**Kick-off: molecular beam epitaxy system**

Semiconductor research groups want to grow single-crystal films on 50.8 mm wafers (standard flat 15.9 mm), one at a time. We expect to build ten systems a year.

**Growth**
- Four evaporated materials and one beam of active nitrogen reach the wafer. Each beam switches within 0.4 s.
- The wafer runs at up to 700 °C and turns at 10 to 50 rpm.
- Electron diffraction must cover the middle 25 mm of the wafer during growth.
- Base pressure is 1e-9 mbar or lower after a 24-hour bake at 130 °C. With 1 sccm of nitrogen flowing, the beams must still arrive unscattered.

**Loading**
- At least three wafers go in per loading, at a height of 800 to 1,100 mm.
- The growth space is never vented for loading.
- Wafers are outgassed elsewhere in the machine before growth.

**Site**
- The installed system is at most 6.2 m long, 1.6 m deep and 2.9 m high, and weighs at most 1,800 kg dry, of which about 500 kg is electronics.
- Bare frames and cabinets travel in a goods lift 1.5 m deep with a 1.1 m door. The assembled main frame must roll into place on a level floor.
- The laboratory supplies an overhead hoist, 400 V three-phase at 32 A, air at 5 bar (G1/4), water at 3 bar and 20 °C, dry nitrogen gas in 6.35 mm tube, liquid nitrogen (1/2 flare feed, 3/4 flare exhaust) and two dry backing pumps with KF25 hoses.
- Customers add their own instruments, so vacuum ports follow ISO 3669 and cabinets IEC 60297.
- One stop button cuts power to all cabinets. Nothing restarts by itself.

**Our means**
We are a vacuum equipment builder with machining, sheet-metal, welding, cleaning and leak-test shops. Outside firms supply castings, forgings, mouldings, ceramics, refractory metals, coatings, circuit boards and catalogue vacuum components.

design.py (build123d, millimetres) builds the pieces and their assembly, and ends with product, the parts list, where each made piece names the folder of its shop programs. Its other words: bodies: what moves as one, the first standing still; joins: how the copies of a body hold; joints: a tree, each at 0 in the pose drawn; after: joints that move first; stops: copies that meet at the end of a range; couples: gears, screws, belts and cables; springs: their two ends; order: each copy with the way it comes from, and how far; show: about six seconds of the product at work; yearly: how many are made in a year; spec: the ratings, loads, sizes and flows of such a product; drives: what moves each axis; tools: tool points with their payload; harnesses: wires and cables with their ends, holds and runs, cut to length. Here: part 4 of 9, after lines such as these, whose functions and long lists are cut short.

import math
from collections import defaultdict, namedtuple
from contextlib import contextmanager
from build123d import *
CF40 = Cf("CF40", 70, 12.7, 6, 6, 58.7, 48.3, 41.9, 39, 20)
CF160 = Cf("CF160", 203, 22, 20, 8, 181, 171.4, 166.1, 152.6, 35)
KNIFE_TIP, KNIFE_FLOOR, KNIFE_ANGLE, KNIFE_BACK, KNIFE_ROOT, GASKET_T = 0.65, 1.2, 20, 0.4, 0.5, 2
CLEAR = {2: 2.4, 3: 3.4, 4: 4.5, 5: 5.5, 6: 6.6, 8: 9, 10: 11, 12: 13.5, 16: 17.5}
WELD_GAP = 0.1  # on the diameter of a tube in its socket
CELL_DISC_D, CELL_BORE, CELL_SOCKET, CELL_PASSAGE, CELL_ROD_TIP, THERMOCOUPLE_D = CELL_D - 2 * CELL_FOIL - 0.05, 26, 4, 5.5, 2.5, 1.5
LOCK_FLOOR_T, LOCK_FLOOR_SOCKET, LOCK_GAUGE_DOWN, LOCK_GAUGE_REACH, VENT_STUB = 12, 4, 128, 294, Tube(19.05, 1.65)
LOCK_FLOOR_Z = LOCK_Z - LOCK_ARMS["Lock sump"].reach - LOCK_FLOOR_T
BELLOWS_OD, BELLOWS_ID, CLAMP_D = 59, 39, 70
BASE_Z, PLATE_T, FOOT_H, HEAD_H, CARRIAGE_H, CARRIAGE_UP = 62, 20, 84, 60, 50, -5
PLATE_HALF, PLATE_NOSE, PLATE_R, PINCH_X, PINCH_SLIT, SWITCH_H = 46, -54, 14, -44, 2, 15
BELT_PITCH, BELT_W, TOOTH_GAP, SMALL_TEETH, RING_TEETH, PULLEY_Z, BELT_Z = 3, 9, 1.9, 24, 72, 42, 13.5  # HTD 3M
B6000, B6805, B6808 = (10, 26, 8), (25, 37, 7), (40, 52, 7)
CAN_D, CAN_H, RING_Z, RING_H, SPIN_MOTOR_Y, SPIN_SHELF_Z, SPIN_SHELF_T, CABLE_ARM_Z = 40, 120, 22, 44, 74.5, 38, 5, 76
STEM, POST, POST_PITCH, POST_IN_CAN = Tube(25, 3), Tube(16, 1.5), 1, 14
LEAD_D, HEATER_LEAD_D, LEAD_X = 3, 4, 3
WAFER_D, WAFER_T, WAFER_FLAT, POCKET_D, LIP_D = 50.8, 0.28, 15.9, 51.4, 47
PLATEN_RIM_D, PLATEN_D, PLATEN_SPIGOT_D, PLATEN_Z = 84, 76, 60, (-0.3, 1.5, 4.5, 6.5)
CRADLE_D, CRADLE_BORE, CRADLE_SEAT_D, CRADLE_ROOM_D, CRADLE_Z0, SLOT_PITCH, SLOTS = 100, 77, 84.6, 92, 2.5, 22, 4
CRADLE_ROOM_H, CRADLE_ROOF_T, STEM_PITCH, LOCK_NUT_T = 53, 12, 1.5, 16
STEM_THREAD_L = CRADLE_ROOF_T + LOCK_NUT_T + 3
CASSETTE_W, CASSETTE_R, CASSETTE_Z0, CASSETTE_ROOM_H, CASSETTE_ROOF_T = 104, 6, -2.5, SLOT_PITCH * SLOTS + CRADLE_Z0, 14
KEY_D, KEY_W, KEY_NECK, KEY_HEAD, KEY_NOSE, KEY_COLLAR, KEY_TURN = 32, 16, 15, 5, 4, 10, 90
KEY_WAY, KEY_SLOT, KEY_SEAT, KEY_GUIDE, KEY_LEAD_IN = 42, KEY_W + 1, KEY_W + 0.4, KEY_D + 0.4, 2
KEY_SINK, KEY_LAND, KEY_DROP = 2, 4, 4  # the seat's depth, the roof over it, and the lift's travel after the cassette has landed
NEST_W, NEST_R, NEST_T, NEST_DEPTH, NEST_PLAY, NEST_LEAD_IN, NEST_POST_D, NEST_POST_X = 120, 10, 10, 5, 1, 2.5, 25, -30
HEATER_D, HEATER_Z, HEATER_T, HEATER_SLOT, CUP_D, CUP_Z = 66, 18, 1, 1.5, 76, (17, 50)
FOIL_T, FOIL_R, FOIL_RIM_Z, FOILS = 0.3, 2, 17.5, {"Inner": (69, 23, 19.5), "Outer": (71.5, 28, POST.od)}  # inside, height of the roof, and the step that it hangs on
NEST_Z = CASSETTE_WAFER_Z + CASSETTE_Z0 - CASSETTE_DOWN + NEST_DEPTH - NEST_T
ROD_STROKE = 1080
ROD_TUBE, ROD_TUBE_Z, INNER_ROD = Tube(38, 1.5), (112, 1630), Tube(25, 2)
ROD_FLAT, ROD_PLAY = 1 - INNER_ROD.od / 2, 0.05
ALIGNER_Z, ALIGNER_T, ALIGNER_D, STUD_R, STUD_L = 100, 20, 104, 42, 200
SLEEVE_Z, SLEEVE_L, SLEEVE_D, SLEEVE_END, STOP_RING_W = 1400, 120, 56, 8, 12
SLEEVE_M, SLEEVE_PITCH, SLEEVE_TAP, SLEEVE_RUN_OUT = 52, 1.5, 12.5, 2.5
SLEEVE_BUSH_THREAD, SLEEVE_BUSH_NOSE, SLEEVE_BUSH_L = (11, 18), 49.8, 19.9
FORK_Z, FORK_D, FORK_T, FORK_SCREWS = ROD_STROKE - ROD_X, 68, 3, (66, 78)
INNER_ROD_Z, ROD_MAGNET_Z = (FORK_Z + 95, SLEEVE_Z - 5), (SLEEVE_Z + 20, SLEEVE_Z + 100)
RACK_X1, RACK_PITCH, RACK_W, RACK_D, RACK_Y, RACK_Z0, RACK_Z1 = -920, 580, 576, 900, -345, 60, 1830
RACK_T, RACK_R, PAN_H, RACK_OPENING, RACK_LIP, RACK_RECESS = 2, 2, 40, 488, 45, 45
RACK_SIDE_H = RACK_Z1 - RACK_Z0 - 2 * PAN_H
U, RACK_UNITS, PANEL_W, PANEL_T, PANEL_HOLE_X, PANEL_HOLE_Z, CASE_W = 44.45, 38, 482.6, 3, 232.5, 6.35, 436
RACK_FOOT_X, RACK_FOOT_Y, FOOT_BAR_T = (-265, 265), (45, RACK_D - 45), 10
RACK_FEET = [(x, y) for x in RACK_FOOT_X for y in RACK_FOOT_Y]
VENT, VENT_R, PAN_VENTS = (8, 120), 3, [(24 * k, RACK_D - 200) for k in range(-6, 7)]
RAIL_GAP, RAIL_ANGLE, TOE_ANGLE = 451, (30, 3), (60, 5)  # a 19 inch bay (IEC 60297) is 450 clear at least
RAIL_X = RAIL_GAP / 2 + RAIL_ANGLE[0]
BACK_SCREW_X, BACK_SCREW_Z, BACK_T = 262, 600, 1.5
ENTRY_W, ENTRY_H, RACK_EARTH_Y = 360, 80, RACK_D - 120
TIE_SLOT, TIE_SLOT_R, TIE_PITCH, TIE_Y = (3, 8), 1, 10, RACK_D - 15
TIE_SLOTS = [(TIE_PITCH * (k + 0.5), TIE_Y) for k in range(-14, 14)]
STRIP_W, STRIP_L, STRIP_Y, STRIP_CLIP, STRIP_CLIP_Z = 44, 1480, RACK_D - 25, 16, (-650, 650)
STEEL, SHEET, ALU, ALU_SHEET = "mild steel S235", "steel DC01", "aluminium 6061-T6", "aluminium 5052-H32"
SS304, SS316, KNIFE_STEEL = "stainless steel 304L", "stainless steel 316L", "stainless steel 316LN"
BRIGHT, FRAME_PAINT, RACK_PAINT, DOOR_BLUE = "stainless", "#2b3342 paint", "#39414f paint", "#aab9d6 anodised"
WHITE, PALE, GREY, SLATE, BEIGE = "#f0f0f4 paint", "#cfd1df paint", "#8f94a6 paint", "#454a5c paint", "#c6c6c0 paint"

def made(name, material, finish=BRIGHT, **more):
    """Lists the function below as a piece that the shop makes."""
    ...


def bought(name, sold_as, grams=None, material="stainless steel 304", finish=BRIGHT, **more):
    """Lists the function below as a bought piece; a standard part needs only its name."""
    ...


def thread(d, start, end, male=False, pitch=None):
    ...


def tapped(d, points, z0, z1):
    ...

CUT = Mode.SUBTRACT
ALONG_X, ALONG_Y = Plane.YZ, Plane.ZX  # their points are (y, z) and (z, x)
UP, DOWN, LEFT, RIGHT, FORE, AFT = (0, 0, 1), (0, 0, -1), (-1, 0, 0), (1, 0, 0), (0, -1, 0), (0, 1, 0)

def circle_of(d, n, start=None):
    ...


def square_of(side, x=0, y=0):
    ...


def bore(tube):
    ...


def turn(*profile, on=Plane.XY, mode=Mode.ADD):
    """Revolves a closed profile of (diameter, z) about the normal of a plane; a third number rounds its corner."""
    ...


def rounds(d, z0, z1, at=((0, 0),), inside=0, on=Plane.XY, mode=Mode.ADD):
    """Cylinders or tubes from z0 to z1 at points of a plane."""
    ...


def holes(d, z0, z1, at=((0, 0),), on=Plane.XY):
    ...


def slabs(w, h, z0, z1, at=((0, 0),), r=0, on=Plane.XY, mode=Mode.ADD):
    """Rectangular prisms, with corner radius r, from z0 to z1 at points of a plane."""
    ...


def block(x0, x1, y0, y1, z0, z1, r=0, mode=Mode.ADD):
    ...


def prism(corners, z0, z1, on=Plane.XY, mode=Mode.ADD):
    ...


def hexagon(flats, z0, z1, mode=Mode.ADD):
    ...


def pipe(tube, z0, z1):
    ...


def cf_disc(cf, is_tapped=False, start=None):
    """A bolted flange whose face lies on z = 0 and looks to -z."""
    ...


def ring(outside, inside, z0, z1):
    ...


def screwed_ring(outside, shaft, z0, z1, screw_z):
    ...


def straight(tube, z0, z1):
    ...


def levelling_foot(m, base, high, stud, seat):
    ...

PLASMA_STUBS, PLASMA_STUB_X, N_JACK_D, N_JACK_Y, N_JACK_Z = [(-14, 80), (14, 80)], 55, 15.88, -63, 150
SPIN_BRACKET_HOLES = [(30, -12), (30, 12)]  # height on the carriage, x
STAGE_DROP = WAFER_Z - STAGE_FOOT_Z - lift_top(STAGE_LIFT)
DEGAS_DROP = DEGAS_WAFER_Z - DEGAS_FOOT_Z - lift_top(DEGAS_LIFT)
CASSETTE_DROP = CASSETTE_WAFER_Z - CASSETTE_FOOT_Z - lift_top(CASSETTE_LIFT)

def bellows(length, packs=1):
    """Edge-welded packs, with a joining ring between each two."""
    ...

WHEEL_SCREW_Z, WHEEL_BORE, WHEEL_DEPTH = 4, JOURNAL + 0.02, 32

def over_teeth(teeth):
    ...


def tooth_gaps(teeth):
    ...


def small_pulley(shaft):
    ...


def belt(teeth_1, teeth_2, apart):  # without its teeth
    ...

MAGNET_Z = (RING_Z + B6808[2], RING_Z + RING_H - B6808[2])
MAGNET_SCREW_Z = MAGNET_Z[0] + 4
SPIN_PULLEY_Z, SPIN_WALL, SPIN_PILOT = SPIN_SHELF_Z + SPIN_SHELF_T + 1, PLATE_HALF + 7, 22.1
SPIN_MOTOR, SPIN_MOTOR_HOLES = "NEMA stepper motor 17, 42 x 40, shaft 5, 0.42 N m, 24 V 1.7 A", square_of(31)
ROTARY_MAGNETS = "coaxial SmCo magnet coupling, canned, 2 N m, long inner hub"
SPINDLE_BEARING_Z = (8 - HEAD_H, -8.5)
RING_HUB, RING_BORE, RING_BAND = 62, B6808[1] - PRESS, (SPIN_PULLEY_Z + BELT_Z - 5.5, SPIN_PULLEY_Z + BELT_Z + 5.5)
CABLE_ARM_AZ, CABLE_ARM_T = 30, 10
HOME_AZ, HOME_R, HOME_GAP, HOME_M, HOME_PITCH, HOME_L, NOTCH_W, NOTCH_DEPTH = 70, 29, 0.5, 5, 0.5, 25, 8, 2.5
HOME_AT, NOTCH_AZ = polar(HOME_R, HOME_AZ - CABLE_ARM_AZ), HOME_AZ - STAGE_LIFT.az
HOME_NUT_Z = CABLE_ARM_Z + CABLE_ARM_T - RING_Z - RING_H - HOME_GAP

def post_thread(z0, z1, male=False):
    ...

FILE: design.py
def drive_ring_blank():
    with BuildPart() as blank:
        rounds(RING_HUB, RING_Z, RING_Z + RING_H)
        rounds(over_teeth(RING_TEETH), *RING_BAND)
        holes(RING_BORE, RING_Z, RING_Z + RING_H)  # bearings 6808
    return blank.part


@made("Drive ring", "stainless steel 303")
def make_drive_ring():
    """Its notch lies under the home sensor when the cradle opens toward the rod."""
    blank, top = drive_ring_blank(), RING_Z + RING_H
    with BuildPart() as pulley:
        add(blank)
        holes(TOOTH_GAP, *RING_BAND, tooth_gaps(RING_TEETH))
        block(0, RING_HUB, -NOTCH_W / 2, NOTCH_W / 2, top - NOTCH_DEPTH, top, mode=CUT)
    return pulley.part


@bought("Home sensor", "inductive proximity sensor M5x0.5, 1.5 mm range, 24 V 0.3 W", 4, threads=[thread(HOME_M, (0, 0, 0), (0, 0, HOME_NUT_Z), True, HOME_PITCH)])
def make_home_sensor():
    with BuildPart() as sensor:
        rounds(HOME_M, 0, HOME_L)
        hexagon(7, HOME_NUT_Z, HOME_NUT_Z + 2.5)
    return sensor.part


@bought("Outer rotary magnet", ROTARY_MAGNETS, 190, "magnet SmCo")
def make_outer_rotary_magnet():
    return ring(B6808[1] - 0.15, CAN_D + 1, MAGNET_Z[0] + 0.5, MAGNET_Z[1] - 0.5)


@bought("Inner rotary magnet", ROTARY_MAGNETS, 160, "magnet SmCo", threads=[thread(4, (STEM.od / 2, 0, MAGNET_SCREW_Z), (18, 0, MAGNET_SCREW_Z))])
def make_inner_rotary_magnet():
    """Its hub keeps the upper bearing on its journal."""
    rotor = screwed_ring(36, STEM.od, *MAGNET_Z, MAGNET_SCREW_Z)
    with BuildPart() as magnet:
        add(rotor)
        rounds(28.5, SPINDLE_BEARING_Z[1] + B6805[2], MAGNET_Z[0], inside=STEM.od + 0.1)
    return magnet.part


@made("Spin motor bracket", ALU, "aluminium")
def make_spin_motor_bracket():
    foot, top, at = CARRIAGE_UP - HEAD_H, SPIN_SHELF_Z + SPIN_SHELF_T, (0, SPIN_MOTOR_Y)
    with BuildPart() as bracket:
        block(-22, 22, PLATE_HALF, SPIN_WALL, foot + 20, top)
        block(-22, 22, PLATE_HALF, SPIN_MOTOR_Y + 24, SPIN_SHELF_Z, top)
        holes(CLEAR[5], PLATE_HALF, SPIN_WALL, [(foot + z, x) for z, x in SPIN_BRACKET_HOLES], ALONG_Y)
        holes(SPIN_PILOT, SPIN_SHELF_Z, top, [at])
        holes(CLEAR[3], SPIN_SHELF_Z, top, square_of(31, *at))
    return bracket.part


@bought("Spin motor", SPIN_MOTOR, 276, "laminated steel", "aluminium", threads=tapped(3, SPIN_MOTOR_HOLES, 0, -4.5))
def make_spin_motor():
    with BuildPart() as motor:
        slabs(42.3, 42.3, -40, 0, r=5)
        rounds(22, 0, 2)
        holes(3, -4.5, 0, SPIN_MOTOR_HOLES)
        holes(5.1, -10, 2)
        holes(16, -30, -10)
    return motor.part


@bought("Spin motor shaft", SPIN_MOTOR, 30)
def make_spin_motor_shaft():
    with BuildPart() as shaft:
        rounds(5, -10, 24)
        rounds(15.9, -30, -10)
    return shaft.part


@bought("Spin pulley", "timing pulley HTD 3M, 24 teeth, 9 mm belt, bore 5", 14, "aluminium", "aluminium", threads=[thread(4, (2.5, 0, WHEEL_SCREW_Z), (7.5, 0, WHEEL_SCREW_Z))])
def make_spin_pulley():
    return small_pulley(5)


@bought("Spin belt", "timing belt HTD 3M, 9 wide, endless, 300 long", 6, "rubber", "black rubber", flexible=True)
def make_spin_belt():
    return belt(RING_TEETH, SMALL_TEETH, SPIN_MOTOR_Y)


@made("Cable arm", ALU_SHEET, "aluminium", threads=[thread(HOME_M, (*HOME_AT, 0), (*HOME_AT, CABLE_ARM_T), pitch=HOME_PITCH)])
def make_cable_arm():
    with BuildPart() as arm:
        rounds(CAN_D + 18, 0, CABLE_ARM_T)
        rounds(14, 0, CABLE_ARM_T, [HOME_AT])
        block(0, 145, -6, 6, 0, CABLE_ARM_T, r=3)
        holes(CAN_D + 0.3, 0, CABLE_ARM_T)
        holes(HOME_M, 0, CABLE_ARM_T, [HOME_AT])
        holes(4, -CAN_D, 0, [(0, CABLE_ARM_T / 2)], ALONG_X)
    return arm.part


# ---------------------------------------------------------------- stems, cradles, heaters and platens
def stem_thread(z, male=False):
    return [thread(STEM.od, (0, 0, z), (0, 0, z + (STEM_THREAD_L if male else CRADLE_ROOF_T)), male, STEM_PITCH)]


LOCK_NUT_D, SPANNER_HOLE, SPANNER_CIRCLE = 40, 4, 32.5


@made("Cradle lock nut", "molybdenum", "steel", threads=[thread(STEM.od, (0, 0, 0), (0, 0, LOCK_NUT_T), pitch=STEM_PITCH)])
def make_cradle_lock_nut():
    """Jams the cradle with its mouth toward the rod. At this height the steel stem's growth in length cancels that in diameter on the flanks."""
    with BuildPart() as nut:
        rounds(LOCK_NUT_D, 0, LOCK_NUT_T, inside=STEM.od)
        holes(SPANNER_HOLE, 0, LOCK_NUT_T, circle_of(SPANNER_CIRCLE, 2, 45))
    return nut.part


SPINDLE_END, SPINDLE_RELIEF, SPINDLE_COLLAR = STAGE_DROP + CRADLE_ROOM_H, 24.6, 28


@made("Spindle", SS316, threads=stem_thread(SPINDLE_END, True))
def make_spindle():
    """Each bearing is pressed on by its inner ring, up to the collar; the spindle hangs by that on the lower one."""
    (low, high), d, inside, threaded = SPINDLE_BEARING_Z, STEM.od, bore(STEM), SPINDLE_END + STEM_THREAD_L
    with BuildPart() as spindle:
        shank = (d, SPINDLE_END), (d, threaded), (SPINDLE_RELIEF, threaded + 2), (SPINDLE_RELIEF, low - 3), (d, low - 1)
        collar = (d, low + B6805[2]), (SPINDLE_COLLAR, low + B6805[2]), (SPINDLE_COLLAR, high), (d, high)
        turn((inside, SPINDLE_END), *shank, *collar, (d, MAGNET_Z[1] - 2), (SPINDLE_RELIEF, MAGNET_Z[1]), (inside, MAGNET_Z[1]))
    return spindle.part


@made("Bearing spacer", SS316)
def make_bearing_spacer():
    """Between the outer rings, as long as the spindle's collar."""
    return ring(B6805[1] - 0.2, B6805[1] - 3, SPINDLE_BEARING_Z[0] + B6805[2], SPINDLE_BEARING_Z[1])


@made("Bearing keeper", SS316)
def make_bearing_keeper():
    """It lies inside the gasket, under the can's flange, and laps the upper outer ring."""
    return ring(CF40.gasket_bore - 0.4, B6805[1] - 3, -KNIFE_FLOOR, GASKET_T - KNIFE_FLOOR)


STEM_SOCKET, STEM_VENT = 7, 5
DEGAS_CUP_M, DEGAS_CUP_RELIEF, DEGAS_CUP_Z = 20, 18.4, (CRADLE_ROOM_H + 3, CRADLE_ROOM_H + 10)


def cup_thread(z, male=False):
    return [thread(DEGAS_CUP_M, (0, 0, z + DEGAS_CUP_Z[0]), (0, 0, z + DEGAS_CUP_Z[1]), male, 1)]


@made("Degas stem", SS316, threads=stem_thread(DEGAS_DROP + CRADLE_ROOM_H, True) + cup_thread(DEGAS_DROP))
def make_degas_stem():
    end = DEGAS_DROP + CRADLE_ROOM_H
    with BuildPart() as stem:
        pipe(STEM, end, STEM_SOCKET)
        holes(DEGAS_CUP_M, end, end + CRADLE_ROOF_T)
    return stem.part


@made("Degas cap", KNIFE_STEEL)
def make_degas_cap():
    with BuildPart() as cap:
        cf_disc(CF40)
        holes(STEM.od + WELD_GAP, 0, STEM_SOCKET)
        holes(bore(POST), 0, CF40.thick)
    return cap.part


KEY_HEAD_Z = (CASSETTE_ROOM_H + KEY_SINK - KEY_HEAD, CASSETTE_ROOM_H + KEY_SINK)
KEY_COLLAR_Z = KEY_HEAD_Z[1] + KEY_LAND + KEY_DROP + 1
KEY_DRIVE, KEY_DRIVE_H, KEY_SHAFT_END = "bellows-sealed rotary feedthrough CF40 with weld end and knob, brake and stops at 0 and 90 degrees, 200 N thrust", 28, -10


@made("Cassette stem", SS316)
def make_cassette_stem():
    return straight(STEM, CASSETTE_DROP + KEY_COLLAR_Z + KEY_COLLAR, KEY_SHAFT_END)


def key_blank():
    (z0, z1), collar, top, spigot = KEY_HEAD_Z, KEY_COLLAR_Z, KEY_COLLAR_Z + KEY_COLLAR, bore(STEM) - WELD_GAP
    with BuildPart() as blank:
        head = (STEM_VENT, z0 - KEY_NOSE), (KEY_NECK - 2 * KEY_NOSE, z0 - KEY_NOSE), (KEY_NECK, z0), (KEY_D - 4, z0), (KEY_D, z0 + 2), (KEY_D, z1)
        turn(*head, (KEY_NECK, z1), (KEY_NECK, collar), (KEY_D, collar), (KEY_D, top), (spigot, top), (spigot, top + STEM_SOCKET), (STEM_VENT, top + STEM_SOCKET))
    return blank.part


@made("Cassette key", SS316)
def make_cassette_key():
    """A hammer head; its collar centres it in the cassette's roof, and its bore vents the stem."""
    blank = key_blank()
    with BuildPart() as key:
        add(blank)
        slabs(KEY_D, KEY_D, *KEY_HEAD_Z, [(0, s * (KEY_W + KEY_D) / 2) for s in (-1, 1)], mode=CUT)
    return key.part


@bought("Key feedthrough", KEY_DRIVE, 480)
def make_key_feedthrough():
    with BuildPart() as case:
        cf_disc(CF40)
        rounds(42, CF40.thick, KEY_DRIVE_H)
        holes(12.05, 0, KEY_DRIVE_H)
        holes(24.1, 7.95, 14.05)
        block(-2, 13, -2, 13, 17, 25, mode=CUT)  # a quarter turn for the stop lug
    return case.part


@bought("Key shaft", KEY_DRIVE, 190)
def make_key_shaft():
    with BuildPart() as shaft:
        rounds(bore(STEM) - WELD_GAP, KEY_SHAFT_END - STEM_SOCKET, KEY_SHAFT_END)
        rounds(STEM.od, KEY_SHAFT_END, -4)
        rounds(12, -4, KEY_DRIVE_H + 1)
        rounds(24, 8, 14)
        block(0, 12, -2, 2, 18, 24)
        rounds(32, KEY_DRIVE_H + 1, KEY_DRIVE_H + 16)
    return shaft.part

def ledges(slots, room):
    """Hollows a cage, open toward +x, with a recessed ledge for each platen's rim."""
    seat, ledge = PLATEN_Z[2], PLATEN_Z[2] + 1
    holes(CRADLE_BORE, CASSETTE_Z0, room)
    block(0, CRADLE_D, -CRADLE_BORE / 2, CRADLE_BORE / 2, CASSETTE_Z0, room, mode=CUT)
    for k in range(slots):
        z = k * SLOT_PITCH
        top = room if k == slots - 1 else z + SLOT_PITCH + CRADLE_Z0
        holes(CRADLE_SEAT_D, z + seat, z + ledge)
        holes(CRADLE_ROOM_D, z + ledge, top)
        block(0, CRADLE_D, -CRADLE_ROOM_D / 2, CRADLE_ROOM_D / 2, z + ledge, top, mode=CUT)


@made("Cradle", "molybdenum", "steel", threads=stem_thread(CRADLE_ROOM_H))
def make_cradle():
    with BuildPart() as cradle:
        rounds(CRADLE_D, CRADLE_Z0, CRADLE_ROOM_H + CRADLE_ROOF_T, inside=STEM.od)
        ledges(1, CRADLE_ROOM_H)
    return cradle.part


def cassette_outline(play=0):
    """Its round back balances the open mouth, and lets it into the nest one way only."""
    half = CASSETTE_W / 2 + play
    with BuildSketch() as outline:
        Circle(half)
        Rectangle(half, 2 * half, align=(Align.MIN, Align.CENTER))
        fillet(outline.vertices().group_by(Axis.X)[-1], CASSETTE_R + play)
    return outline.sketch


@made("Cassette", SS316)
def make_cassette():
    """It is filled on the bench, from its mouth, and set in the nest through the door.
    The key goes down through the slot in its roof, turns a quarter, and rises into the seat beneath, where it can't turn back."""
    outline, top = Pos(0, 0, CASSETTE_Z0) * cassette_outline(), CASSETTE_ROOM_H + CASSETTE_ROOF_T
    guide = CASSETTE_ROOM_H + KEY_SINK + KEY_LAND
    with BuildPart() as cassette:
        extrude(outline, top - CASSETTE_Z0)
        ledges(SLOTS, CASSETTE_ROOM_H)
        for wide, turned, deep in ((KEY_SLOT, KEY_TURN, CASSETTE_ROOF_T), (KEY_SEAT, 0, KEY_SINK)):
            with BuildSketch(Plane.XY.offset(CASSETTE_ROOM_H)):
                SlotOverall(KEY_WAY, wide, rotation=turned)
            extrude(amount=deep, mode=CUT)
        turn((0, guide), (KEY_GUIDE, guide), (KEY_GUIDE, top - KEY_LEAD_IN), (KEY_GUIDE + 2 * KEY_LEAD_IN, top), (0, top), mode=CUT)
    return cassette.part


@made("Cassette nest", SS304)
def make_cassette_nest():
    """It is tacked to its post while the cassette, hanging on the key, stands in it. Its bevel takes the cassette from 3.5 off."""
    outline = Pos(0, 0, NEST_T - NEST_DEPTH) * cassette_outline(NEST_PLAY)
    with BuildPart() as nest:
        slabs(NEST_W, NEST_W, 0, NEST_T, r=NEST_R)
        extrude(outline, NEST_DEPTH, mode=CUT)
        chamfer(nest.faces().sort_by(Axis.Z)[-1].inner_wires()[0].edges(), NEST_LEAD_IN)
    return nest.part


@made("Nest post", SS304)
def make_nest_post():
    return ring(NEST_POST_D, 0, LOCK_FLOOR_Z + LOCK_FLOOR_T - LOCK_FLOOR_SOCKET, NEST_Z)


@made("Platen", "molybdenum", "steel")
def make_platen():
    """Wafer pocket 51.4; the wafer lies face down on its lip. One cone leads it into the fork, the other between the ledges, from 3 off the line."""
    z0, z1, z2, z3 = PLATEN_Z
    with BuildPart() as platen:
        underside = (PLATEN_SPIGOT_D - 6, z0), (PLATEN_SPIGOT_D, z1), (FORK_D, z1), (PLATEN_D, z2), (PLATEN_RIM_D - 1, z2), (PLATEN_RIM_D, z2 + 0.5)
        turn((LIP_D, z0), *underside, (PLATEN_RIM_D, z3), (POCKET_D, z3), (POCKET_D, 0), (LIP_D, 0))
    return platen.part


@bought("Wafer", "wafer 50.8 x 0.28", 1.3, "crystal silicon", "#55596a plastic", prop=True)
def make_wafer():
    flat = math.sqrt(WAFER_D**2 - WAFER_FLAT**2) / 2
    with BuildPart() as wafer:
        rounds(WAFER_D, 0, WAFER_T)
        block(flat, WAFER_D, -WAFER_D, WAFER_D, 0, WAFER_T, mode=CUT)
    return wafer.part


CUP_ROOF, CUP_LEDGE, CUP_THREAD_Z, CUP_HUB, CUP_THROAT, CUP_WALL = 33, 35, 43, 24, 11.5, 1
BUSH_Z0, BUSH_FLANGE_D, BUSH_NOSE_D, BUSH_THREAD_Z, BUSH_SLOT, FOIL_PLAY = 21, 23, 14.6, (30, 40), (2, 1), 0.2
DEGAS_TAP_Z = BUSH_THREAD_Z[1] + 1.5 * POST_PITCH
INSULATOR_D, INSULATOR_PLAY, FEEDTHROUGH_IN, COUPLE_AT = 12.5, 0.3, 4, [(0, 4.2)]
HEATER_LEADS = [(-LEAD_X, 0), (LEAD_X, 0)]
LEAD_SOCKET, STAGE_TAIL, DEGAS_TAIL = 10, 175, 40


@made("Heater post", "molybdenum", "steel", threads=post_thread(STAGE_DROP + CUP_THREAD_Z, STAGE_DROP + CUP_Z[1], True) + post_thread(CAN_H - POST_IN_CAN, CAN_H, True))
def make_heater_post():
    """It meets steel only at its cold top, in the can."""
    return straight(POST, STAGE_DROP + CUP_THREAD_Z, CAN_H)


def heat_shield(hub_top):
    """The outermost of three walls that turn the heater's glow down onto the wafer; it stays under 550 C."""
    inside = CUP_D - 2 * CUP_WALL
    turn((inside, CUP_Z[0]), (CUP_D, CUP_Z[0]), (CUP_D, CUP_LEDGE), (CUP_HUB, CUP_LEDGE), (CUP_HUB, hub_top), (0, hub_top), (0, CUP_ROOF), (inside, CUP_ROOF))


@made("Heater cup", "molybdenum", "steel", threads=post_thread(CUP_ROOF, CUP_Z[1]))
def make_heater_cup():
    with BuildPart() as cup:
        heat_shield(CUP_Z[1])
        holes(POST.od, CUP_ROOF, CUP_Z[1])
    return cup.part


@made("Degas cup", "molybdenum", "steel", threads=cup_thread(0, True) + post_thread(CUP_ROOF, DEGAS_TAP_Z))
def make_degas_cup():
    with BuildPart() as cup:
        heat_shield(CRADLE_ROOM_H)
        rounds(DEGAS_CUP_RELIEF, CRADLE_ROOM_H, DEGAS_CUP_Z[0])
        rounds(DEGAS_CUP_M, *DEGAS_CUP_Z)
        holes(bore(POST), CUP_ROOF, DEGAS_CUP_Z[1])
        holes(POST.od - POST_PITCH, CUP_ROOF, CUP_THREAD_Z)
        holes(POST.od, CUP_ROOF, DEGAS_TAP_Z)
    return cup.part


def shield_bush_blank():
    (_, low, step), (_, high, _), top = FOILS["Inner"], FOILS["Outer"], BUSH_THREAD_Z[1]
    with BuildPart() as blank:
        steps = (BUSH_FLANGE_D, BUSH_Z0), (BUSH_FLANGE_D, low), (step, low), (step, high), (POST.od, high)
        turn((CUP_THROAT, BUSH_Z0), *steps, (POST.od, top - 0.7), (BUSH_NOSE_D, top), (BUSH_NOSE_D, CUP_THREAD_Z), (CUP_THROAT, CUP_THREAD_Z))
    return blank.part


@made("Shield bush", "molybdenum", "steel", threads=post_thread(*BUSH_THREAD_Z, True))
def make_shield_bush():
    """Both foils hang on its steps, and the insulator stands on its nose. Jammed against the post's end, it locks the cup."""
    blank = shield_bush_blank()
    with BuildPart() as bush:
        add(blank)
        slabs(2 * BUSH_FLANGE_D, BUSH_SLOT[0], BUSH_Z0, BUSH_Z0 + BUSH_SLOT[1], mode=CUT)  # for a driver
    return bush.part


def heat_foil(which):
    inside, roof, step = FOILS[which]
    outside, hole = inside + 2 * FOIL_T, step + FOIL_PLAY
    with BuildPart() as foil:
        turn((hole, roof), (inside, roof, FOIL_R), (inside, FOIL_RIM_Z), (outside, FOIL_RIM_Z), (outside, roof + FOIL_T, FOIL_R + FOIL_T), (hole, roof + FOIL_T))
    return foil.part


@made("Inner heat shield", "tantalum", "steel")
def make_inner_heat_shield():
    return heat_foil("Inner")


@made("Outer heat shield", "tantalum", "steel")
def make_outer_heat_shield():
    return heat_foil("Outer")


def lead_insulator(drop, top):
    """Keeps both leads and the thermocouple apart, and off the tube round them."""
    z = drop + CUP_THREAD_Z, top - FEEDTHROUGH_IN - 8
    with BuildPart() as insulator:
        rounds(INSULATOR_D, *z)
        holes(HEATER_LEAD_D + INSULATOR_PLAY, *z, HEATER_LEADS)
        holes(THERMOCOUPLE_D + INSULATOR_PLAY, *z, COUPLE_AT)
    return insulator.part


@made("Stage insulator", "ceramic Al2O3", "white ceramic")
def make_stage_insulator():
    return lead_insulator(STAGE_DROP, CAN_H)


@made("Degas insulator", "ceramic Al2O3", "white ceramic")
def make_degas_insulator():
    return lead_insulator(DEGAS_DROP, CF40.thick)


def heater_slot():
    """Two spiral arms of half circles, which meet between the leads."""
    with BuildLine() as slot:
        for side in (1, -1):
            for k in range(5):
                CenterArc((side * (-1) ** k * LEAD_X, 0), (2 * k + 1) * LEAD_X, 90 + 90 * side + 180 * k, -180 if k < 4 else -90)
    return slot.wire()


@made("Wafer heater", "graphite", "graphite")
def make_wafer_heater():
    """The current winds out to the rim and back: 0.75 ohm hot, 670 W at 30 A; 610 W hold the wafer at 800 C."""
    z, slot = (HEATER_Z, HEATER_Z + HEATER_T), heater_slot()
    with BuildPart() as heater:
        with BuildSketch(Plane.XY.offset(HEATER_Z)):
            Circle(HEATER_D / 2)
            SlotArc(slot, HEATER_SLOT, mode=CUT)
        extrude(amount=HEATER_T)
        holes(CLEAR[2], *z, HEATER_LEADS)
    return heater.part


def heater_lead(drop, top):
    z = drop + HEATER_Z + HEATER_T
    with BuildPart() as lead:
        rounds(HEATER_LEAD_D, z, top + LEAD_SOCKET)
        holes(2, z, z + 7)
    return lead.part


@made("Stage lead", "molybdenum", "steel")
def make_stage_lead():
    return heater_lead(STAGE_DROP, CAN_H)


@made("Degas lead", "molybdenum", "steel")
def make_degas_lead():
    return heater_lead(DEGAS_DROP, CF40.thick)


def heater_feedthrough(tail, wafer):
    """Its thermocouple ends 2 above the heater."""
    spigot = bore(POST) - WELD_GAP
    with BuildPart() as feedthrough:
        turn((0, -FEEDTHROUGH_IN), (spigot, -FEEDTHROUGH_IN), (spigot, 0), (30, 0), (30, 18), (20, 20), (20, 32), (8, 34), (8, tail), (0, tail))
        holes(HEATER_LEAD_D, -FEEDTHROUGH_IN, LEAD_SOCKET, HEATER_LEADS)
        rounds(THERMOCOUPLE_D, wafer + HEATER_Z + HEATER_T + 2, -FEEDTHROUGH_IN, COUPLE_AT)
    return feedthrough.part


@bought("Stage feedthrough", "weldable feedthrough, 2 x 30 A and sheathed type C thermocouple, long tail", 210)
def make_stage_feedthrough():
    return heater_feedthrough(STAGE_TAIL, STAGE_DROP - CAN_H)


@bought("Degas feedthrough", "weldable feedthrough, 2 x 30 A and sheathed type C thermocouple", 150)
def make_degas_feedthrough():
    return heater_feedthrough(DEGAS_TAIL, DEGAS_DROP - CF40.thick)


# ================================================================ transfer rod; its x points down
ALIGNER_STUDS = circle_of(2 * STUD_R, 3, 180)
STUD_IN, FORK_HOLDER_IN = 12, 20
LINEAR_MAGNETS = "linear SmCo magnet coupling for 38 mm tube, canned, follower on six dry rollers, 90 N"
FOLLOWER_D, FOLLOWER_TAIL, FOLLOWER_NOSE_D, FOLLOWER_SOCKET, ROLLER_D, ROLLER_W, ROLLER_R = 34.4, 100, 33, 25, 13, 5, 10.75
ROLLER_Z = (ROD_MAGNET_Z[0] - 12, ROD_MAGNET_Z[1] + FOLLOWER_TAIL - 10)
ROD_SCREW_Z, ROD_SWITCH_Z, ROD_FLAT_END = INNER_ROD_Z[1] - FOLLOWER_SOCKET / 2, 140, ROD_TUBE_Z[0] + ROD_STROKE + 20
FORK_SEAT_Z, ROD_VENT = (FORK_Z + FORK_SCREWS[0] - 6, INNER_ROD_Z[0] - 10), 3
ROD_BUSH_D, ROD_BUSH_Z, ROD_BUSH_HOLE, ROD_BUSH_VENT = 64, (KNIFE_FLOOR - 8, KNIFE_FLOOR + 3), 5, 4
ROD_BUSH_SCREWS, ROD_BUSH_VENTS = circle_of(52, 2), circle_of(32, 8)


@made("Rod flange", KNIFE_STEEL)
def make_rod_flange():
    with BuildPart() as flange:
        cf_disc(CF160)
        holes(BELLOWS_ID, 0, CF160.thick)
        holes(8, CF160.thick - STUD_IN - 2, CF160.thick, ALIGNER_STUDS)
        holes(4, 0, 12, ROD_BUSH_SCREWS)
    return flange.part


@made("Aligner bellows", SS316)
def make_aligner_bellows():
    return bellows(ALIGNER_Z - CF160.thick)


@made("Aligner plate", SS304)
def make_aligner_plate():
    with BuildPart() as plate:
        rounds(ALIGNER_D, ALIGNER_Z, ALIGNER_Z + ALIGNER_T, inside=bore(ROD_TUBE))
        holes(ROD_TUBE.od + WELD_GAP, ROD_TUBE_Z[0], ALIGNER_Z + ALIGNER_T)
        holes(CLEAR[8], ALIGNER_Z, ALIGNER_Z + ALIGNER_T, ALIGNER_STUDS)
    return plate.part


@bought("Aligner stud", f"ROD M8x{STUD_L}")
def make_aligner_stud():
    return ring(8, 0, -STUD_L, 0)


@made("Rod tube", SS316)
def make_rod_tube():
    """Its bore is honed for the follower's rollers."""
    return straight(ROD_TUBE, *ROD_TUBE_Z)


@made("Rod end cap", SS316)
def make_rod_end_cap():
    spigot = bore(ROD_TUBE) - WELD_GAP
    with BuildPart() as cap:
        turn((0, -5), (spigot, -5), (spigot, 0), (ROD_TUBE.od, 0), (ROD_TUBE.od, 20), (16, 28), (16, 62), (12, 64), (0, 64))
    return cap.part


@made("Inner rod", SS316)
def make_inner_rod():
    """Its flat runs in the bush and keeps the fork level."""
    with BuildPart() as rod:
        pipe(INNER_ROD, *INNER_ROD_Z)
        block(-15, ROD_FLAT, -15, 15, INNER_ROD_Z[0], ROD_FLAT_END, mode=CUT)
    return rod.part


def rod_bush_bore():
    with BuildSketch() as section:
        Circle(INNER_ROD.od / 2 + ROD_PLAY)
        split(bisect_by=ALONG_X.offset(ROD_FLAT - ROD_PLAY))
    return section.sketch


@made("Rod bush", "bronze CuAl10", "bronze")
def make_rod_bush():
    """So short that the sagging rod may tilt 9 mrad in it. It is turned in its screw holes until the fork lies level; the ring of holes vents the tube."""
    (z0, z1), section = ROD_BUSH_Z, Pos(0, 0, ROD_BUSH_Z[0]) * rod_bush_bore()
    with BuildPart() as bush:
        rounds(ROD_BUSH_D, z0, KNIFE_FLOOR)
        rounds(BELLOWS_ID - 0.1, KNIFE_FLOOR, z1)
        chamfer(bush.edges().filter_by(GeomType.CIRCLE).sort_by(Axis.Z)[-1], 0.5)
        extrude(section, z1 - z0, dir=UP, mode=CUT)
        holes(ROD_BUSH_HOLE, z0, z1, ROD_BUSH_SCREWS)
        holes(ROD_BUSH_VENT, z0, z1, ROD_BUSH_VENTS)
    return bush.part


@bought("Inner rod magnet", LINEAR_MAGNETS, 680, "magnet SmCo", threads=[thread(4, (INNER_ROD.od / 2, 0, ROD_SCREW_Z), (FOLLOWER_NOSE_D / 2, 0, ROD_SCREW_Z))])
def make_inner_rod_magnet():
    """Rollers before and behind the can keep it 0.17 off the tube's bore; the rod drags 37 N at full reach. They are drawn in one with it"""
    (z0, z1), seat = ROD_MAGNET_Z, INNER_ROD_Z[1]
    nose, end = screwed_ring(FOLLOWER_NOSE_D, INNER_ROD.od, seat - FOLLOWER_SOCKET, seat, ROD_SCREW_Z), z1 + FOLLOWER_TAIL
    with BuildPart() as follower:
        add(nose)
        turn((6, seat), (28, seat), (28, z0), (FOLLOWER_D, z0), (FOLLOWER_D, z1), (28, z1), (28, end), (6, end), (6, end - 20), (20, end - 20), (20, z0), (6, z0))
        for az in (60, 180, 300):
            rounds(ROLLER_D, -ROLLER_W / 2, ROLLER_W / 2, [(z, ROLLER_R) for z in ROLLER_Z], on=ALONG_Y.rotated((0, 0, az)))
    return follower.part


@bought("Outer rod magnet", LINEAR_MAGNETS, 480, "magnet SmCo")
def make_outer_rod_magnet():
    return ring(50, ROD_TUBE.od + 1, *ROD_MAGNET_Z)


SLEEVE_FACES = (SLEEVE_Z + SLEEVE_END, SLEEVE_Z + SLEEVE_L - SLEEVE_END)
SLEEVE_MOUTHS = list(zip(SLEEVE_FACES, (1, -1)))  # each face, and the way inward from it


def rod_sleeve_blank():
    with BuildPart() as grip:
        rounds(SLEEVE_D, *SLEEVE_FACES, inside=50)
        for z, way in SLEEVE_MOUTHS:
            holes(SLEEVE_M - SLEEVE_PITCH, z, z + way * (SLEEVE_TAP + SLEEVE_RUN_OUT))
    return grip.part


@made("Rod sleeve", ALU, "aluminium", threads=[thread(SLEEVE_M, (0, 0, z), (0, 0, z + way * SLEEVE_TAP), pitch=SLEEVE_PITCH) for z, way in SLEEVE_MOUTHS])
def make_rod_sleeve():
    blank = rod_sleeve_blank()
    with BuildPart() as grip:
        add(blank)
        for z, way in SLEEVE_MOUTHS:
            holes(SLEEVE_M, z, z + way * SLEEVE_TAP)
    return grip.part


@made("Sleeve bush", "PEEK", "black plastic", threads=[thread(SLEEVE_M, *[(0, 0, z) for z in SLEEVE_BUSH_THREAD], True, SLEEVE_PITCH)])
def make_sleeve_bush():
    """It is screwed into the sleeve up to its rim, and its nose pushes the magnet."""
    inside, nose, (z0, z1) = ROD_TUBE.od + 0.5, SLEEVE_BUSH_NOSE, SLEEVE_BUSH_THREAD
    spigot = (nose, SLEEVE_END), (nose, z0), (SLEEVE_M, z0), (SLEEVE_M, z1 - 1), (nose, z1), (nose, SLEEVE_BUSH_L)
    with BuildPart() as bush:
        turn((inside, 0), (SLEEVE_D + 2, 0), (SLEEVE_D + 4, 1), (SLEEVE_D + 4, SLEEVE_END), *spigot, (inside, SLEEVE_BUSH_L))
    return bush.part


MARKER_THREAD = (INNER_ROD_Z[0] + FORK_HOLDER_IN - 8, INNER_ROD_Z[0] + FORK_HOLDER_IN)


@bought("Rod marker", "canned SmCo actuating magnet on a stalk, end threaded M4", 70, threads=[thread(4, *[(0, 0, z) for z in MARKER_THREAD], True)])
def make_rod_marker():
    with BuildPart() as marker:
        rounds(4, *MARKER_THREAD)
        rounds(6, MARKER_THREAD[1], ROD_SWITCH_Z)
        rounds(bore(INNER_ROD) - 1, ROD_SWITCH_Z, ROD_SWITCH_Z + 14)
        hexagon(5, ROD_SWITCH_Z + 10, ROD_SWITCH_Z + 14, CUT)  # for a long key, through the rod
    return marker.part


@bought("Rod switch", "reed switch 24 V 0.5 A on a clamp band for 38 mm tube", 12)
def make_rod_switch():
    """The marker closes it when the rod is right back"""
    with BuildPart() as switch:
        rounds(ROD_TUBE.od + 1.2, 0, 10, inside=ROD_TUBE.od)
        block(-4, 4, ROD_TUBE.od / 2, ROD_TUBE.od / 2 + 8, -8, 18)
        block(-0.5, 0.5, -ROD_TUBE.od, 0, 0, 10, mode=CUT)
    return switch.part


@bought("Stop ring", "clamp collar 38 x 54 x 12", 40, "aluminium", "black anodised")
def make_stop_ring():
    with BuildPart() as collar:
        rounds(54, 0, STOP_RING_W, inside=ROD_TUBE.od)
        block(0, 30, -0.5, 0.5, 0, STOP_RING_W, mode=CUT)
    return collar.part


def fork_pin():
    with BuildPart() as pin:
        rounds(INNER_ROD.od - 0.2, FORK_SEAT_Z[0], INNER_ROD_Z[0])
        rounds(bore(INNER_ROD) - WELD_GAP, INNER_ROD_Z[0], INNER_ROD_Z[0] + FORK_HOLDER_IN)
    return pin.part


@made("Fork holder", SS316)
def make_fork_holder():
    (z0, shoulder), z1, pin = FORK_SEAT_Z, INNER_ROD_Z[0], fork_pin()
    with BuildPart() as holder:
        add(pin)
        block(-15, FORK_T / 2, -15, 15, z0, shoulder, mode=CUT)
        block(-15, ROD_FLAT, -15, 15, shoulder, z1, mode=CUT)
        holes(4, 0, 15, [(0, FORK_Z + z) for z in FORK_SCREWS], ALONG_X)
        holes(ROD_VENT, shoulder, z1 + FORK_HOLDER_IN, [(-6, 0)])  # vents the rod
        holes(4, MARKER_THREAD[0] - 2, MARKER_THREAD[1])
    return holder.part


@made("Fork", SS316)
def make_fork():
    with BuildPart() as fork:
        rounds(FORK_D, -FORK_T / 2, FORK_T / 2)
        block(0, FORK_SCREWS[1] + 6, -12, 12, -FORK_T / 2, FORK_T / 2, r=2)
        holes(PLATEN_SPIGOT_D + 0.6, -FORK_T, FORK_T)
        holes(CLEAR[4], -FORK_T, FORK_T, [(x, 0) for x in FORK_SCREWS])
    return fork.part


# ================================================================ racks; x from a rack's middle, y from its front
FRONT = Plane.XZ  # its points are (x, z), and it rises toward the operator
BACK_SCREWS = [(i * BACK_SCREW_X, j * BACK_SCREW_Z) for i in (-1, 1) for j in (-1, 1)]


def folded(w, h, z0, z1, at, on=Plane.XY):
    """A closed ring of rack sheet, w by h outside, with its bend radii."""
    with BuildSketch(on.offset(z0), mode=Mode.PRIVATE) as section:
        with Locations(at):
            RectangleRounded(w, h, RACK_R + RACK_T)
            RectangleRounded(w - 2 * RACK_T, h - 2 * RACK_T, RACK_R, mode=CUT)
    extrude(section.sketch, z1 - z0, dir=on.z_dir)


@made("Rack pan", SHEET, RACK_PAINT)
def make_rack_pan():
    """Base and roof: a deck with four flanges folded down. Each cable that leaves the rack is tied to a bridge at its rear edge."""
    bend = RACK_R + RACK_T
    with BuildPart() as pan:
        folded(RACK_D, 4 * PAN_H, bend - RACK_W / 2, RACK_W / 2 - bend, (RACK_D / 2, -PAN_H), ALONG_X)
        folded(4 * PAN_H, RACK_W, bend, RACK_D - bend, (-PAN_H, 0), ALONG_Y)
        split(bisect_by=Plane.XY, keep=Keep.TOP)
        holes(CLEAR[12], 0, PAN_H, RACK_FEET)
        slabs(*VENT, 0, PAN_H, PAN_VENTS, VENT_R, mode=CUT)
        slabs(*TIE_SLOT, 0, PAN_H, TIE_SLOTS, TIE_SLOT_R, mode=CUT)
    return pan.part


@made("Rack foot bar", STEEL, RACK_PAINT)
def make_rack_foot_bar():
    with BuildPart() as bar:
        slabs(RACK_W - 12, 40, -FOOT_BAR_T, 0, r=3)
        holes(12, -FOOT_BAR_T, 0, [(x, 0) for x in RACK_FOOT_X])
    return bar.part


@made("Rack side", SHEET, RACK_PAINT)
def make_rack_side():
    """The wall, with a corner post folded on each edge."""
    wide, half = (RACK_W - RACK_OPENING) / 2, RACK_SIDE_H / 2
    with BuildPart() as side:
        folded(wide, RACK_D, -half, half, (RACK_W / 2 - wide / 2, RACK_D / 2))
        block(0, RACK_OPENING / 2 + 2 * RACK_T, RACK_LIP, RACK_D - RACK_LIP, -half, half, mode=CUT)
        holes(4, -RACK_D, 5 - RACK_D, BACK_SCREWS[2:], FRONT)
        slabs(STRIP_CLIP, STRIP_CLIP, 0, RACK_OPENING / 2 + RACK_T, [(STRIP_Y, z) for z in STRIP_CLIP_Z], on=ALONG_X, mode=CUT)
    return side.part


def angle_section(leg, wall):
    return [(0, 0), (leg, 0), (leg, wall), (wall, wall), (wall, leg), (0, leg)]


@made("Rack rail", STEEL, RACK_PAINT)
def make_rack_rail():
    half = RACK_UNITS * U / 2
    with BuildPart() as rail:
        prism([(RAIL_X - u, v) for u, v in angle_section(*RAIL_ANGLE)], -half, half)
        holes(6, -3, 0, [(PANEL_HOLE_X, k * U + z - half) for k in range(RACK_UNITS) for z in (PANEL_HOLE_Z, U - PANEL_HOLE_Z)], FRONT)
    return rail.part


@made("Rack back", SHEET, RACK_PAINT)
def make_rack_back():
    with BuildPart() as back:
        slabs(RACK_W - 16, RACK_SIDE_H - 8, -BACK_T, 0, r=3, on=FRONT)
        holes(CLEAR[4], -BACK_T, 0, BACK_SCREWS, FRONT)
        slabs(*VENT, -BACK_T, 0, [(30 * k, z) for k in range(-6, 7) for z in (-560, 700)], VENT_R, FRONT, CUT)
        slabs(ENTRY_W, 2 * ENTRY_H, -BACK_T, 0, [(0, -RACK_SIDE_H / 2)], 20, FRONT, CUT)  # cable entry
    return back.part


@made("Rack toe plate", STEEL, RACK_PAINT)
def make_rack_toe_plate():
    """An angle that keeps the rack from tipping when a supply is drawn out."""
    with BuildPart() as toe:
        prism([(-y, z) for y, z in angle_section(*TOE_ANGLE)], -215, 215, ALONG_X)
    return toe.part


@bought("Rack foot", "rigid steel cabinet foot M12 with lock nut, stud 80, base 40, 400 kg", 95, "zinc steel", "black plastic", threads=[thread(12, (0, 0, 28), (0, 0, 108), True)])
def make_rack_foot():
    return levelling_foot(12, 40, 28, 80, RACK_Z0 + PAN_H - RACK_T - FOOT_BAR_T)


# ---------------------------------------------------------------- 19 inch units; the origin is the middle of the panel's back
def panel_screws(units, cased=True):
    """A low panel that carries no case has one screw a side, in the rail's holes nearest its middle."""
    if not cased and units < 7:
        return [(i * PANEL_HOLE_X, i * (units % 2 * U / 2 - PANEL_HOLE_Z)) for i in (-1, 1)]
    return [(i * PANEL_HOLE_X, j * (units * U / 2 - PANEL_HOLE_Z)) for i in (-1, 1) for j in (-1, 1)]


def row(x, z, n, step):
    return [(x + k * step, z) for k in range(n)]


def panel_plate(units, cased=True):
    slabs(PANEL_W, units * U - 0.8, 0, PANEL_T, r=2, on=FRONT)
    holes(7, 0, PANEL_T, panel_screws(units, cased), FRONT)


def panel(units, cutouts=(), bores=()):
    with BuildPart() as plate:
        panel_plate(units, cased=False)
        for w, h, at in cutouts:
            slabs(w, h, 0, PANEL_T, at, on=FRONT, mode=CUT)
        for d, at in bores:
            holes(d, 0, PANEL_T, at, FRONT)
    return plate.part


# Height in units, depth, and the sockets on the back beside the mains inlet
CASES = {
    "Cell supply": (2, 420, 4), "Motion controller": (5, 300, 8), "RF generator": (3, 450, 1), "Heater supply": (3, 420, 2), "Ion pump controller": (3, 400, 1),
    "Gauge controller": (3, 300, 5), "Turbo controller": (4, 300, 2), "Bake supply": (4, 450, 3), "Analyser controller": (4, 300, 3), "Gas controller": (3, 250, 1),
    "Deflection supply": (4, 300, 1), "Gun supply": (2, 420, 1), "Computer": (3, 450, 2),
}
REAR_SOCKETS, INLET_X, SOCKET_H = row(170, 0, 8, -42), -185, 6
OUTPUTS = {"RF generator": (N_JACK_D, 18), "Gun supply": (45, 25)}  # diameter and height of an N jack, and of the nut of a 30 kV receptacle 150 deep


def instrument(name, knobs=(), keys=(), recesses=(), handles=False, bars=None):
    """A case behind its panel. knobs: (diameter, places); keys, recesses and the bars that part a display's windows: (width, height, places)."""
    units, depth, sockets = CASES[name]
    high = units * U
    with BuildPart() as unit:
        panel_plate(units)
        slabs(CASE_W, high - 4, -depth, 0, on=FRONT)
        slabs(36, 28, -depth - SOCKET_H, -depth, [(INLET_X, 0)], 3, FRONT)
        d, proud = OUTPUTS.get(name, (23, SOCKET_H))
        rounds(d, -depth - proud, -depth, REAR_SOCKETS[:sockets], on=FRONT)
        for d, at in knobs:
            rounds(d, PANEL_T, PANEL_T + 14, at, on=FRONT)
        for w, h, at in keys:
            slabs(w, h, PANEL_T, PANEL_T + 4, at, on=FRONT)
        for w, h, at in recesses:
            slabs(w, h, 0, PANEL_T, at, on=FRONT, mode=CUT)
        if bars:
            slabs(*bars[:2], PANEL_T / 2, PANEL_T, bars[2], on=FRONT)
        if handles:
            slabs(10, high - 24, PANEL_T, 42, row(-212, 0, 2, 424), 3, FRONT)
            slabs(10, high - 44, PANEL_T, 32, row(-212, 0, 2, 424), on=FRONT, mode=CUT)
    return unit.part


def display(w, h, at, bars=None):
    with BuildPart() as window:
        slabs(w, h, 0, PANEL_T + 1, at, on=FRONT)
        if bars:
            slabs(*bars[:2], PANEL_T / 2, PANEL_T + 1, bars[2], on=FRONT, mode=CUT)
    return window.part


def barbs(half, wide, z=0):
    """Two spring catches that snap behind the panel."""
    for s in (-1, 1):
        prism([(s * (half - 2), 0), (s * (half + 0.5), 0), (s * (half - 2), 12)], z - wide / 2, z + wide / 2)


def panel_device(w, h, depth, proud):
    """A bezel before the panel and a body that snaps into the cut-out."""
    with BuildPart() as device:
        slabs(w + 4, h + 4, PANEL_T, PANEL_T + proud, r=2, on=FRONT)
        slabs(w, h, -depth, PANEL_T, on=FRONT)
        slabs(w - 8, h / 2, PANEL_T + proud - 1, PANEL_T + proud, [(0, h / 6)], on=FRONT, mode=CUT)
        barbs(w / 2, 12)
    return device.part


CONTROLLERS, BREAKER_AT, STATUS_AT, RESET_AT, LAMPS, STOP_AT = row(-175, -5, 6, 70), (-105, 5), (-120, -20), (0, -20), row(52, -20, 2, 52), (175, -20)
ION_DISPLAY, GAUGE_DISPLAY, TURBO_DISPLAY = (150, 24, [(70, 15)]), (22, 85, [(115, 0)]), (75, 60, [(15, 25)])
GUN_DISPLAY, MOTION_DISPLAY, BAKE_DISPLAY = (150, 22, [(55, 5)]), (110, 24, [(-20, -50)]), (330, 16, [(0, -62)])
GUN_BARS, BAKE_BAR, MAINS_ROCKER = (18, 22, row(27, 5, 2, 56)), (110, 16, [(0, -62)]), (40, 60, [(170, -15)])


@made("Blank panel 2U", ALU_SHEET, WHITE)
def make_blank_panel_2u():
    return panel(2)


@made("Blank panel 3U", ALU_SHEET, GREY)
def make_blank_panel_3u():
    return panel(3)


@made("Blank panel 4U", ALU_SHEET, WHITE)
def make_blank_panel_4u():
    return panel(4)


@made("Blank panel 5U", ALU_SHEET, PALE)
def make_blank_panel_5u():
    return panel(5)


@made("Vent panel", ALU_SHEET, RACK_PAINT)
def make_vent_panel():
    return panel(6, [(6, 40, row(-20, -95, 14, 14))])


@made("Controller panel", ALU_SHEET, WHITE)
def make_controller_panel():
    return panel(7, [(45, 92, CONTROLLERS)])


@made("Mains panel", ALU_SHEET, GREY)
def make_mains_panel():
    return panel(5, [(90, 46, [BREAKER_AT])])


@made("Interlock panel", ALU_SHEET, SLATE)
def make_interlock_panel():
    return panel(4, [(130, 50, [STATUS_AT])], [(22.3, [RESET_AT, *LAMPS, STOP_AT])])


@bought("Temperature controller", "PID temperature controller 48 x 96 with thermal cut-out relay and panel clips, 24 V 4 W", 300, "PC", "#9a9ea0 plastic")
def make_temperature_controller():
    return panel_device(45, 92, 100, 10)


@bought("Main breaker", "four-pole main breaker 400 V 32 A with undervoltage release and its own 24 V stop loop, in a clip-in panel frame", 700, "PC", "white plastic")
def make_main_breaker():
    return panel_device(90, 46, 70, 14)


@bought("Status display", "text display 24 V 3 W with panel clips", 250, "PC", "white plastic")
def make_status_display():
    return panel_device(130, 50, 40, 6)


def panel_button(*head):
    with BuildPart() as button:
        turn((0, -45), (22.3, -45), (22.3, PANEL_T), (29, PANEL_T), *head, (0, head[-1][1]), on=FRONT)
        barbs(22.3 / 2, 3)
    return button.part


@bought("Pilot lamp", "clip-in pilot lamp 22 mm, 24 V 0.5 W", 25, "PC", "#e8b860 plastic")
def make_pilot_lamp():
    return panel_button((29, 10), (22, 16))


@bought("Reset button", "clip-in push button 22 mm, two make contacts, 24 V", 40, "PC", "#2f6fd0 plastic")
def make_reset_button():
    return panel_button((29, 12), (23, 12), (23, 15))


@bought("Stop button", "clip-in emergency stop 22 mm, two break contacts, 24 V", 60, "PC", "#d8401e plastic")
def make_stop_button():
    return panel_button((29, 20), (40, 22), (40, 30), (30, 35))


@bought("Cell supply", "twin DC supply, 19 inch 2U, 2 x 40 V 20 A", 9000, "steel", WHITE)
def make_cell_supply():
    return instrument("Cell supply", [(14, row(-190, -15, 2, 40) + row(30, -15, 2, 40))], recesses=[(70, 16, row(-150, 18, 2, 220)), (4, 50, row(-80, 0, 6, 12) + row(140, 0, 6, 12))])


@bought("Motion controller", "four-axis stepper, shutter and valve controller, 19 inch 5U, 230 V 500 W", 10000, "steel", PALE)
def make_motion_controller():
    return instrument("Motion controller", [(12, row(60, 65, 4, 36)), (34, [(70, -35)]), (14, row(-180, -60, 2, 30))], [(60, 24, [(-50, 50)]), (40, 70, [(165, -50)])], [MOTION_DISPLAY])
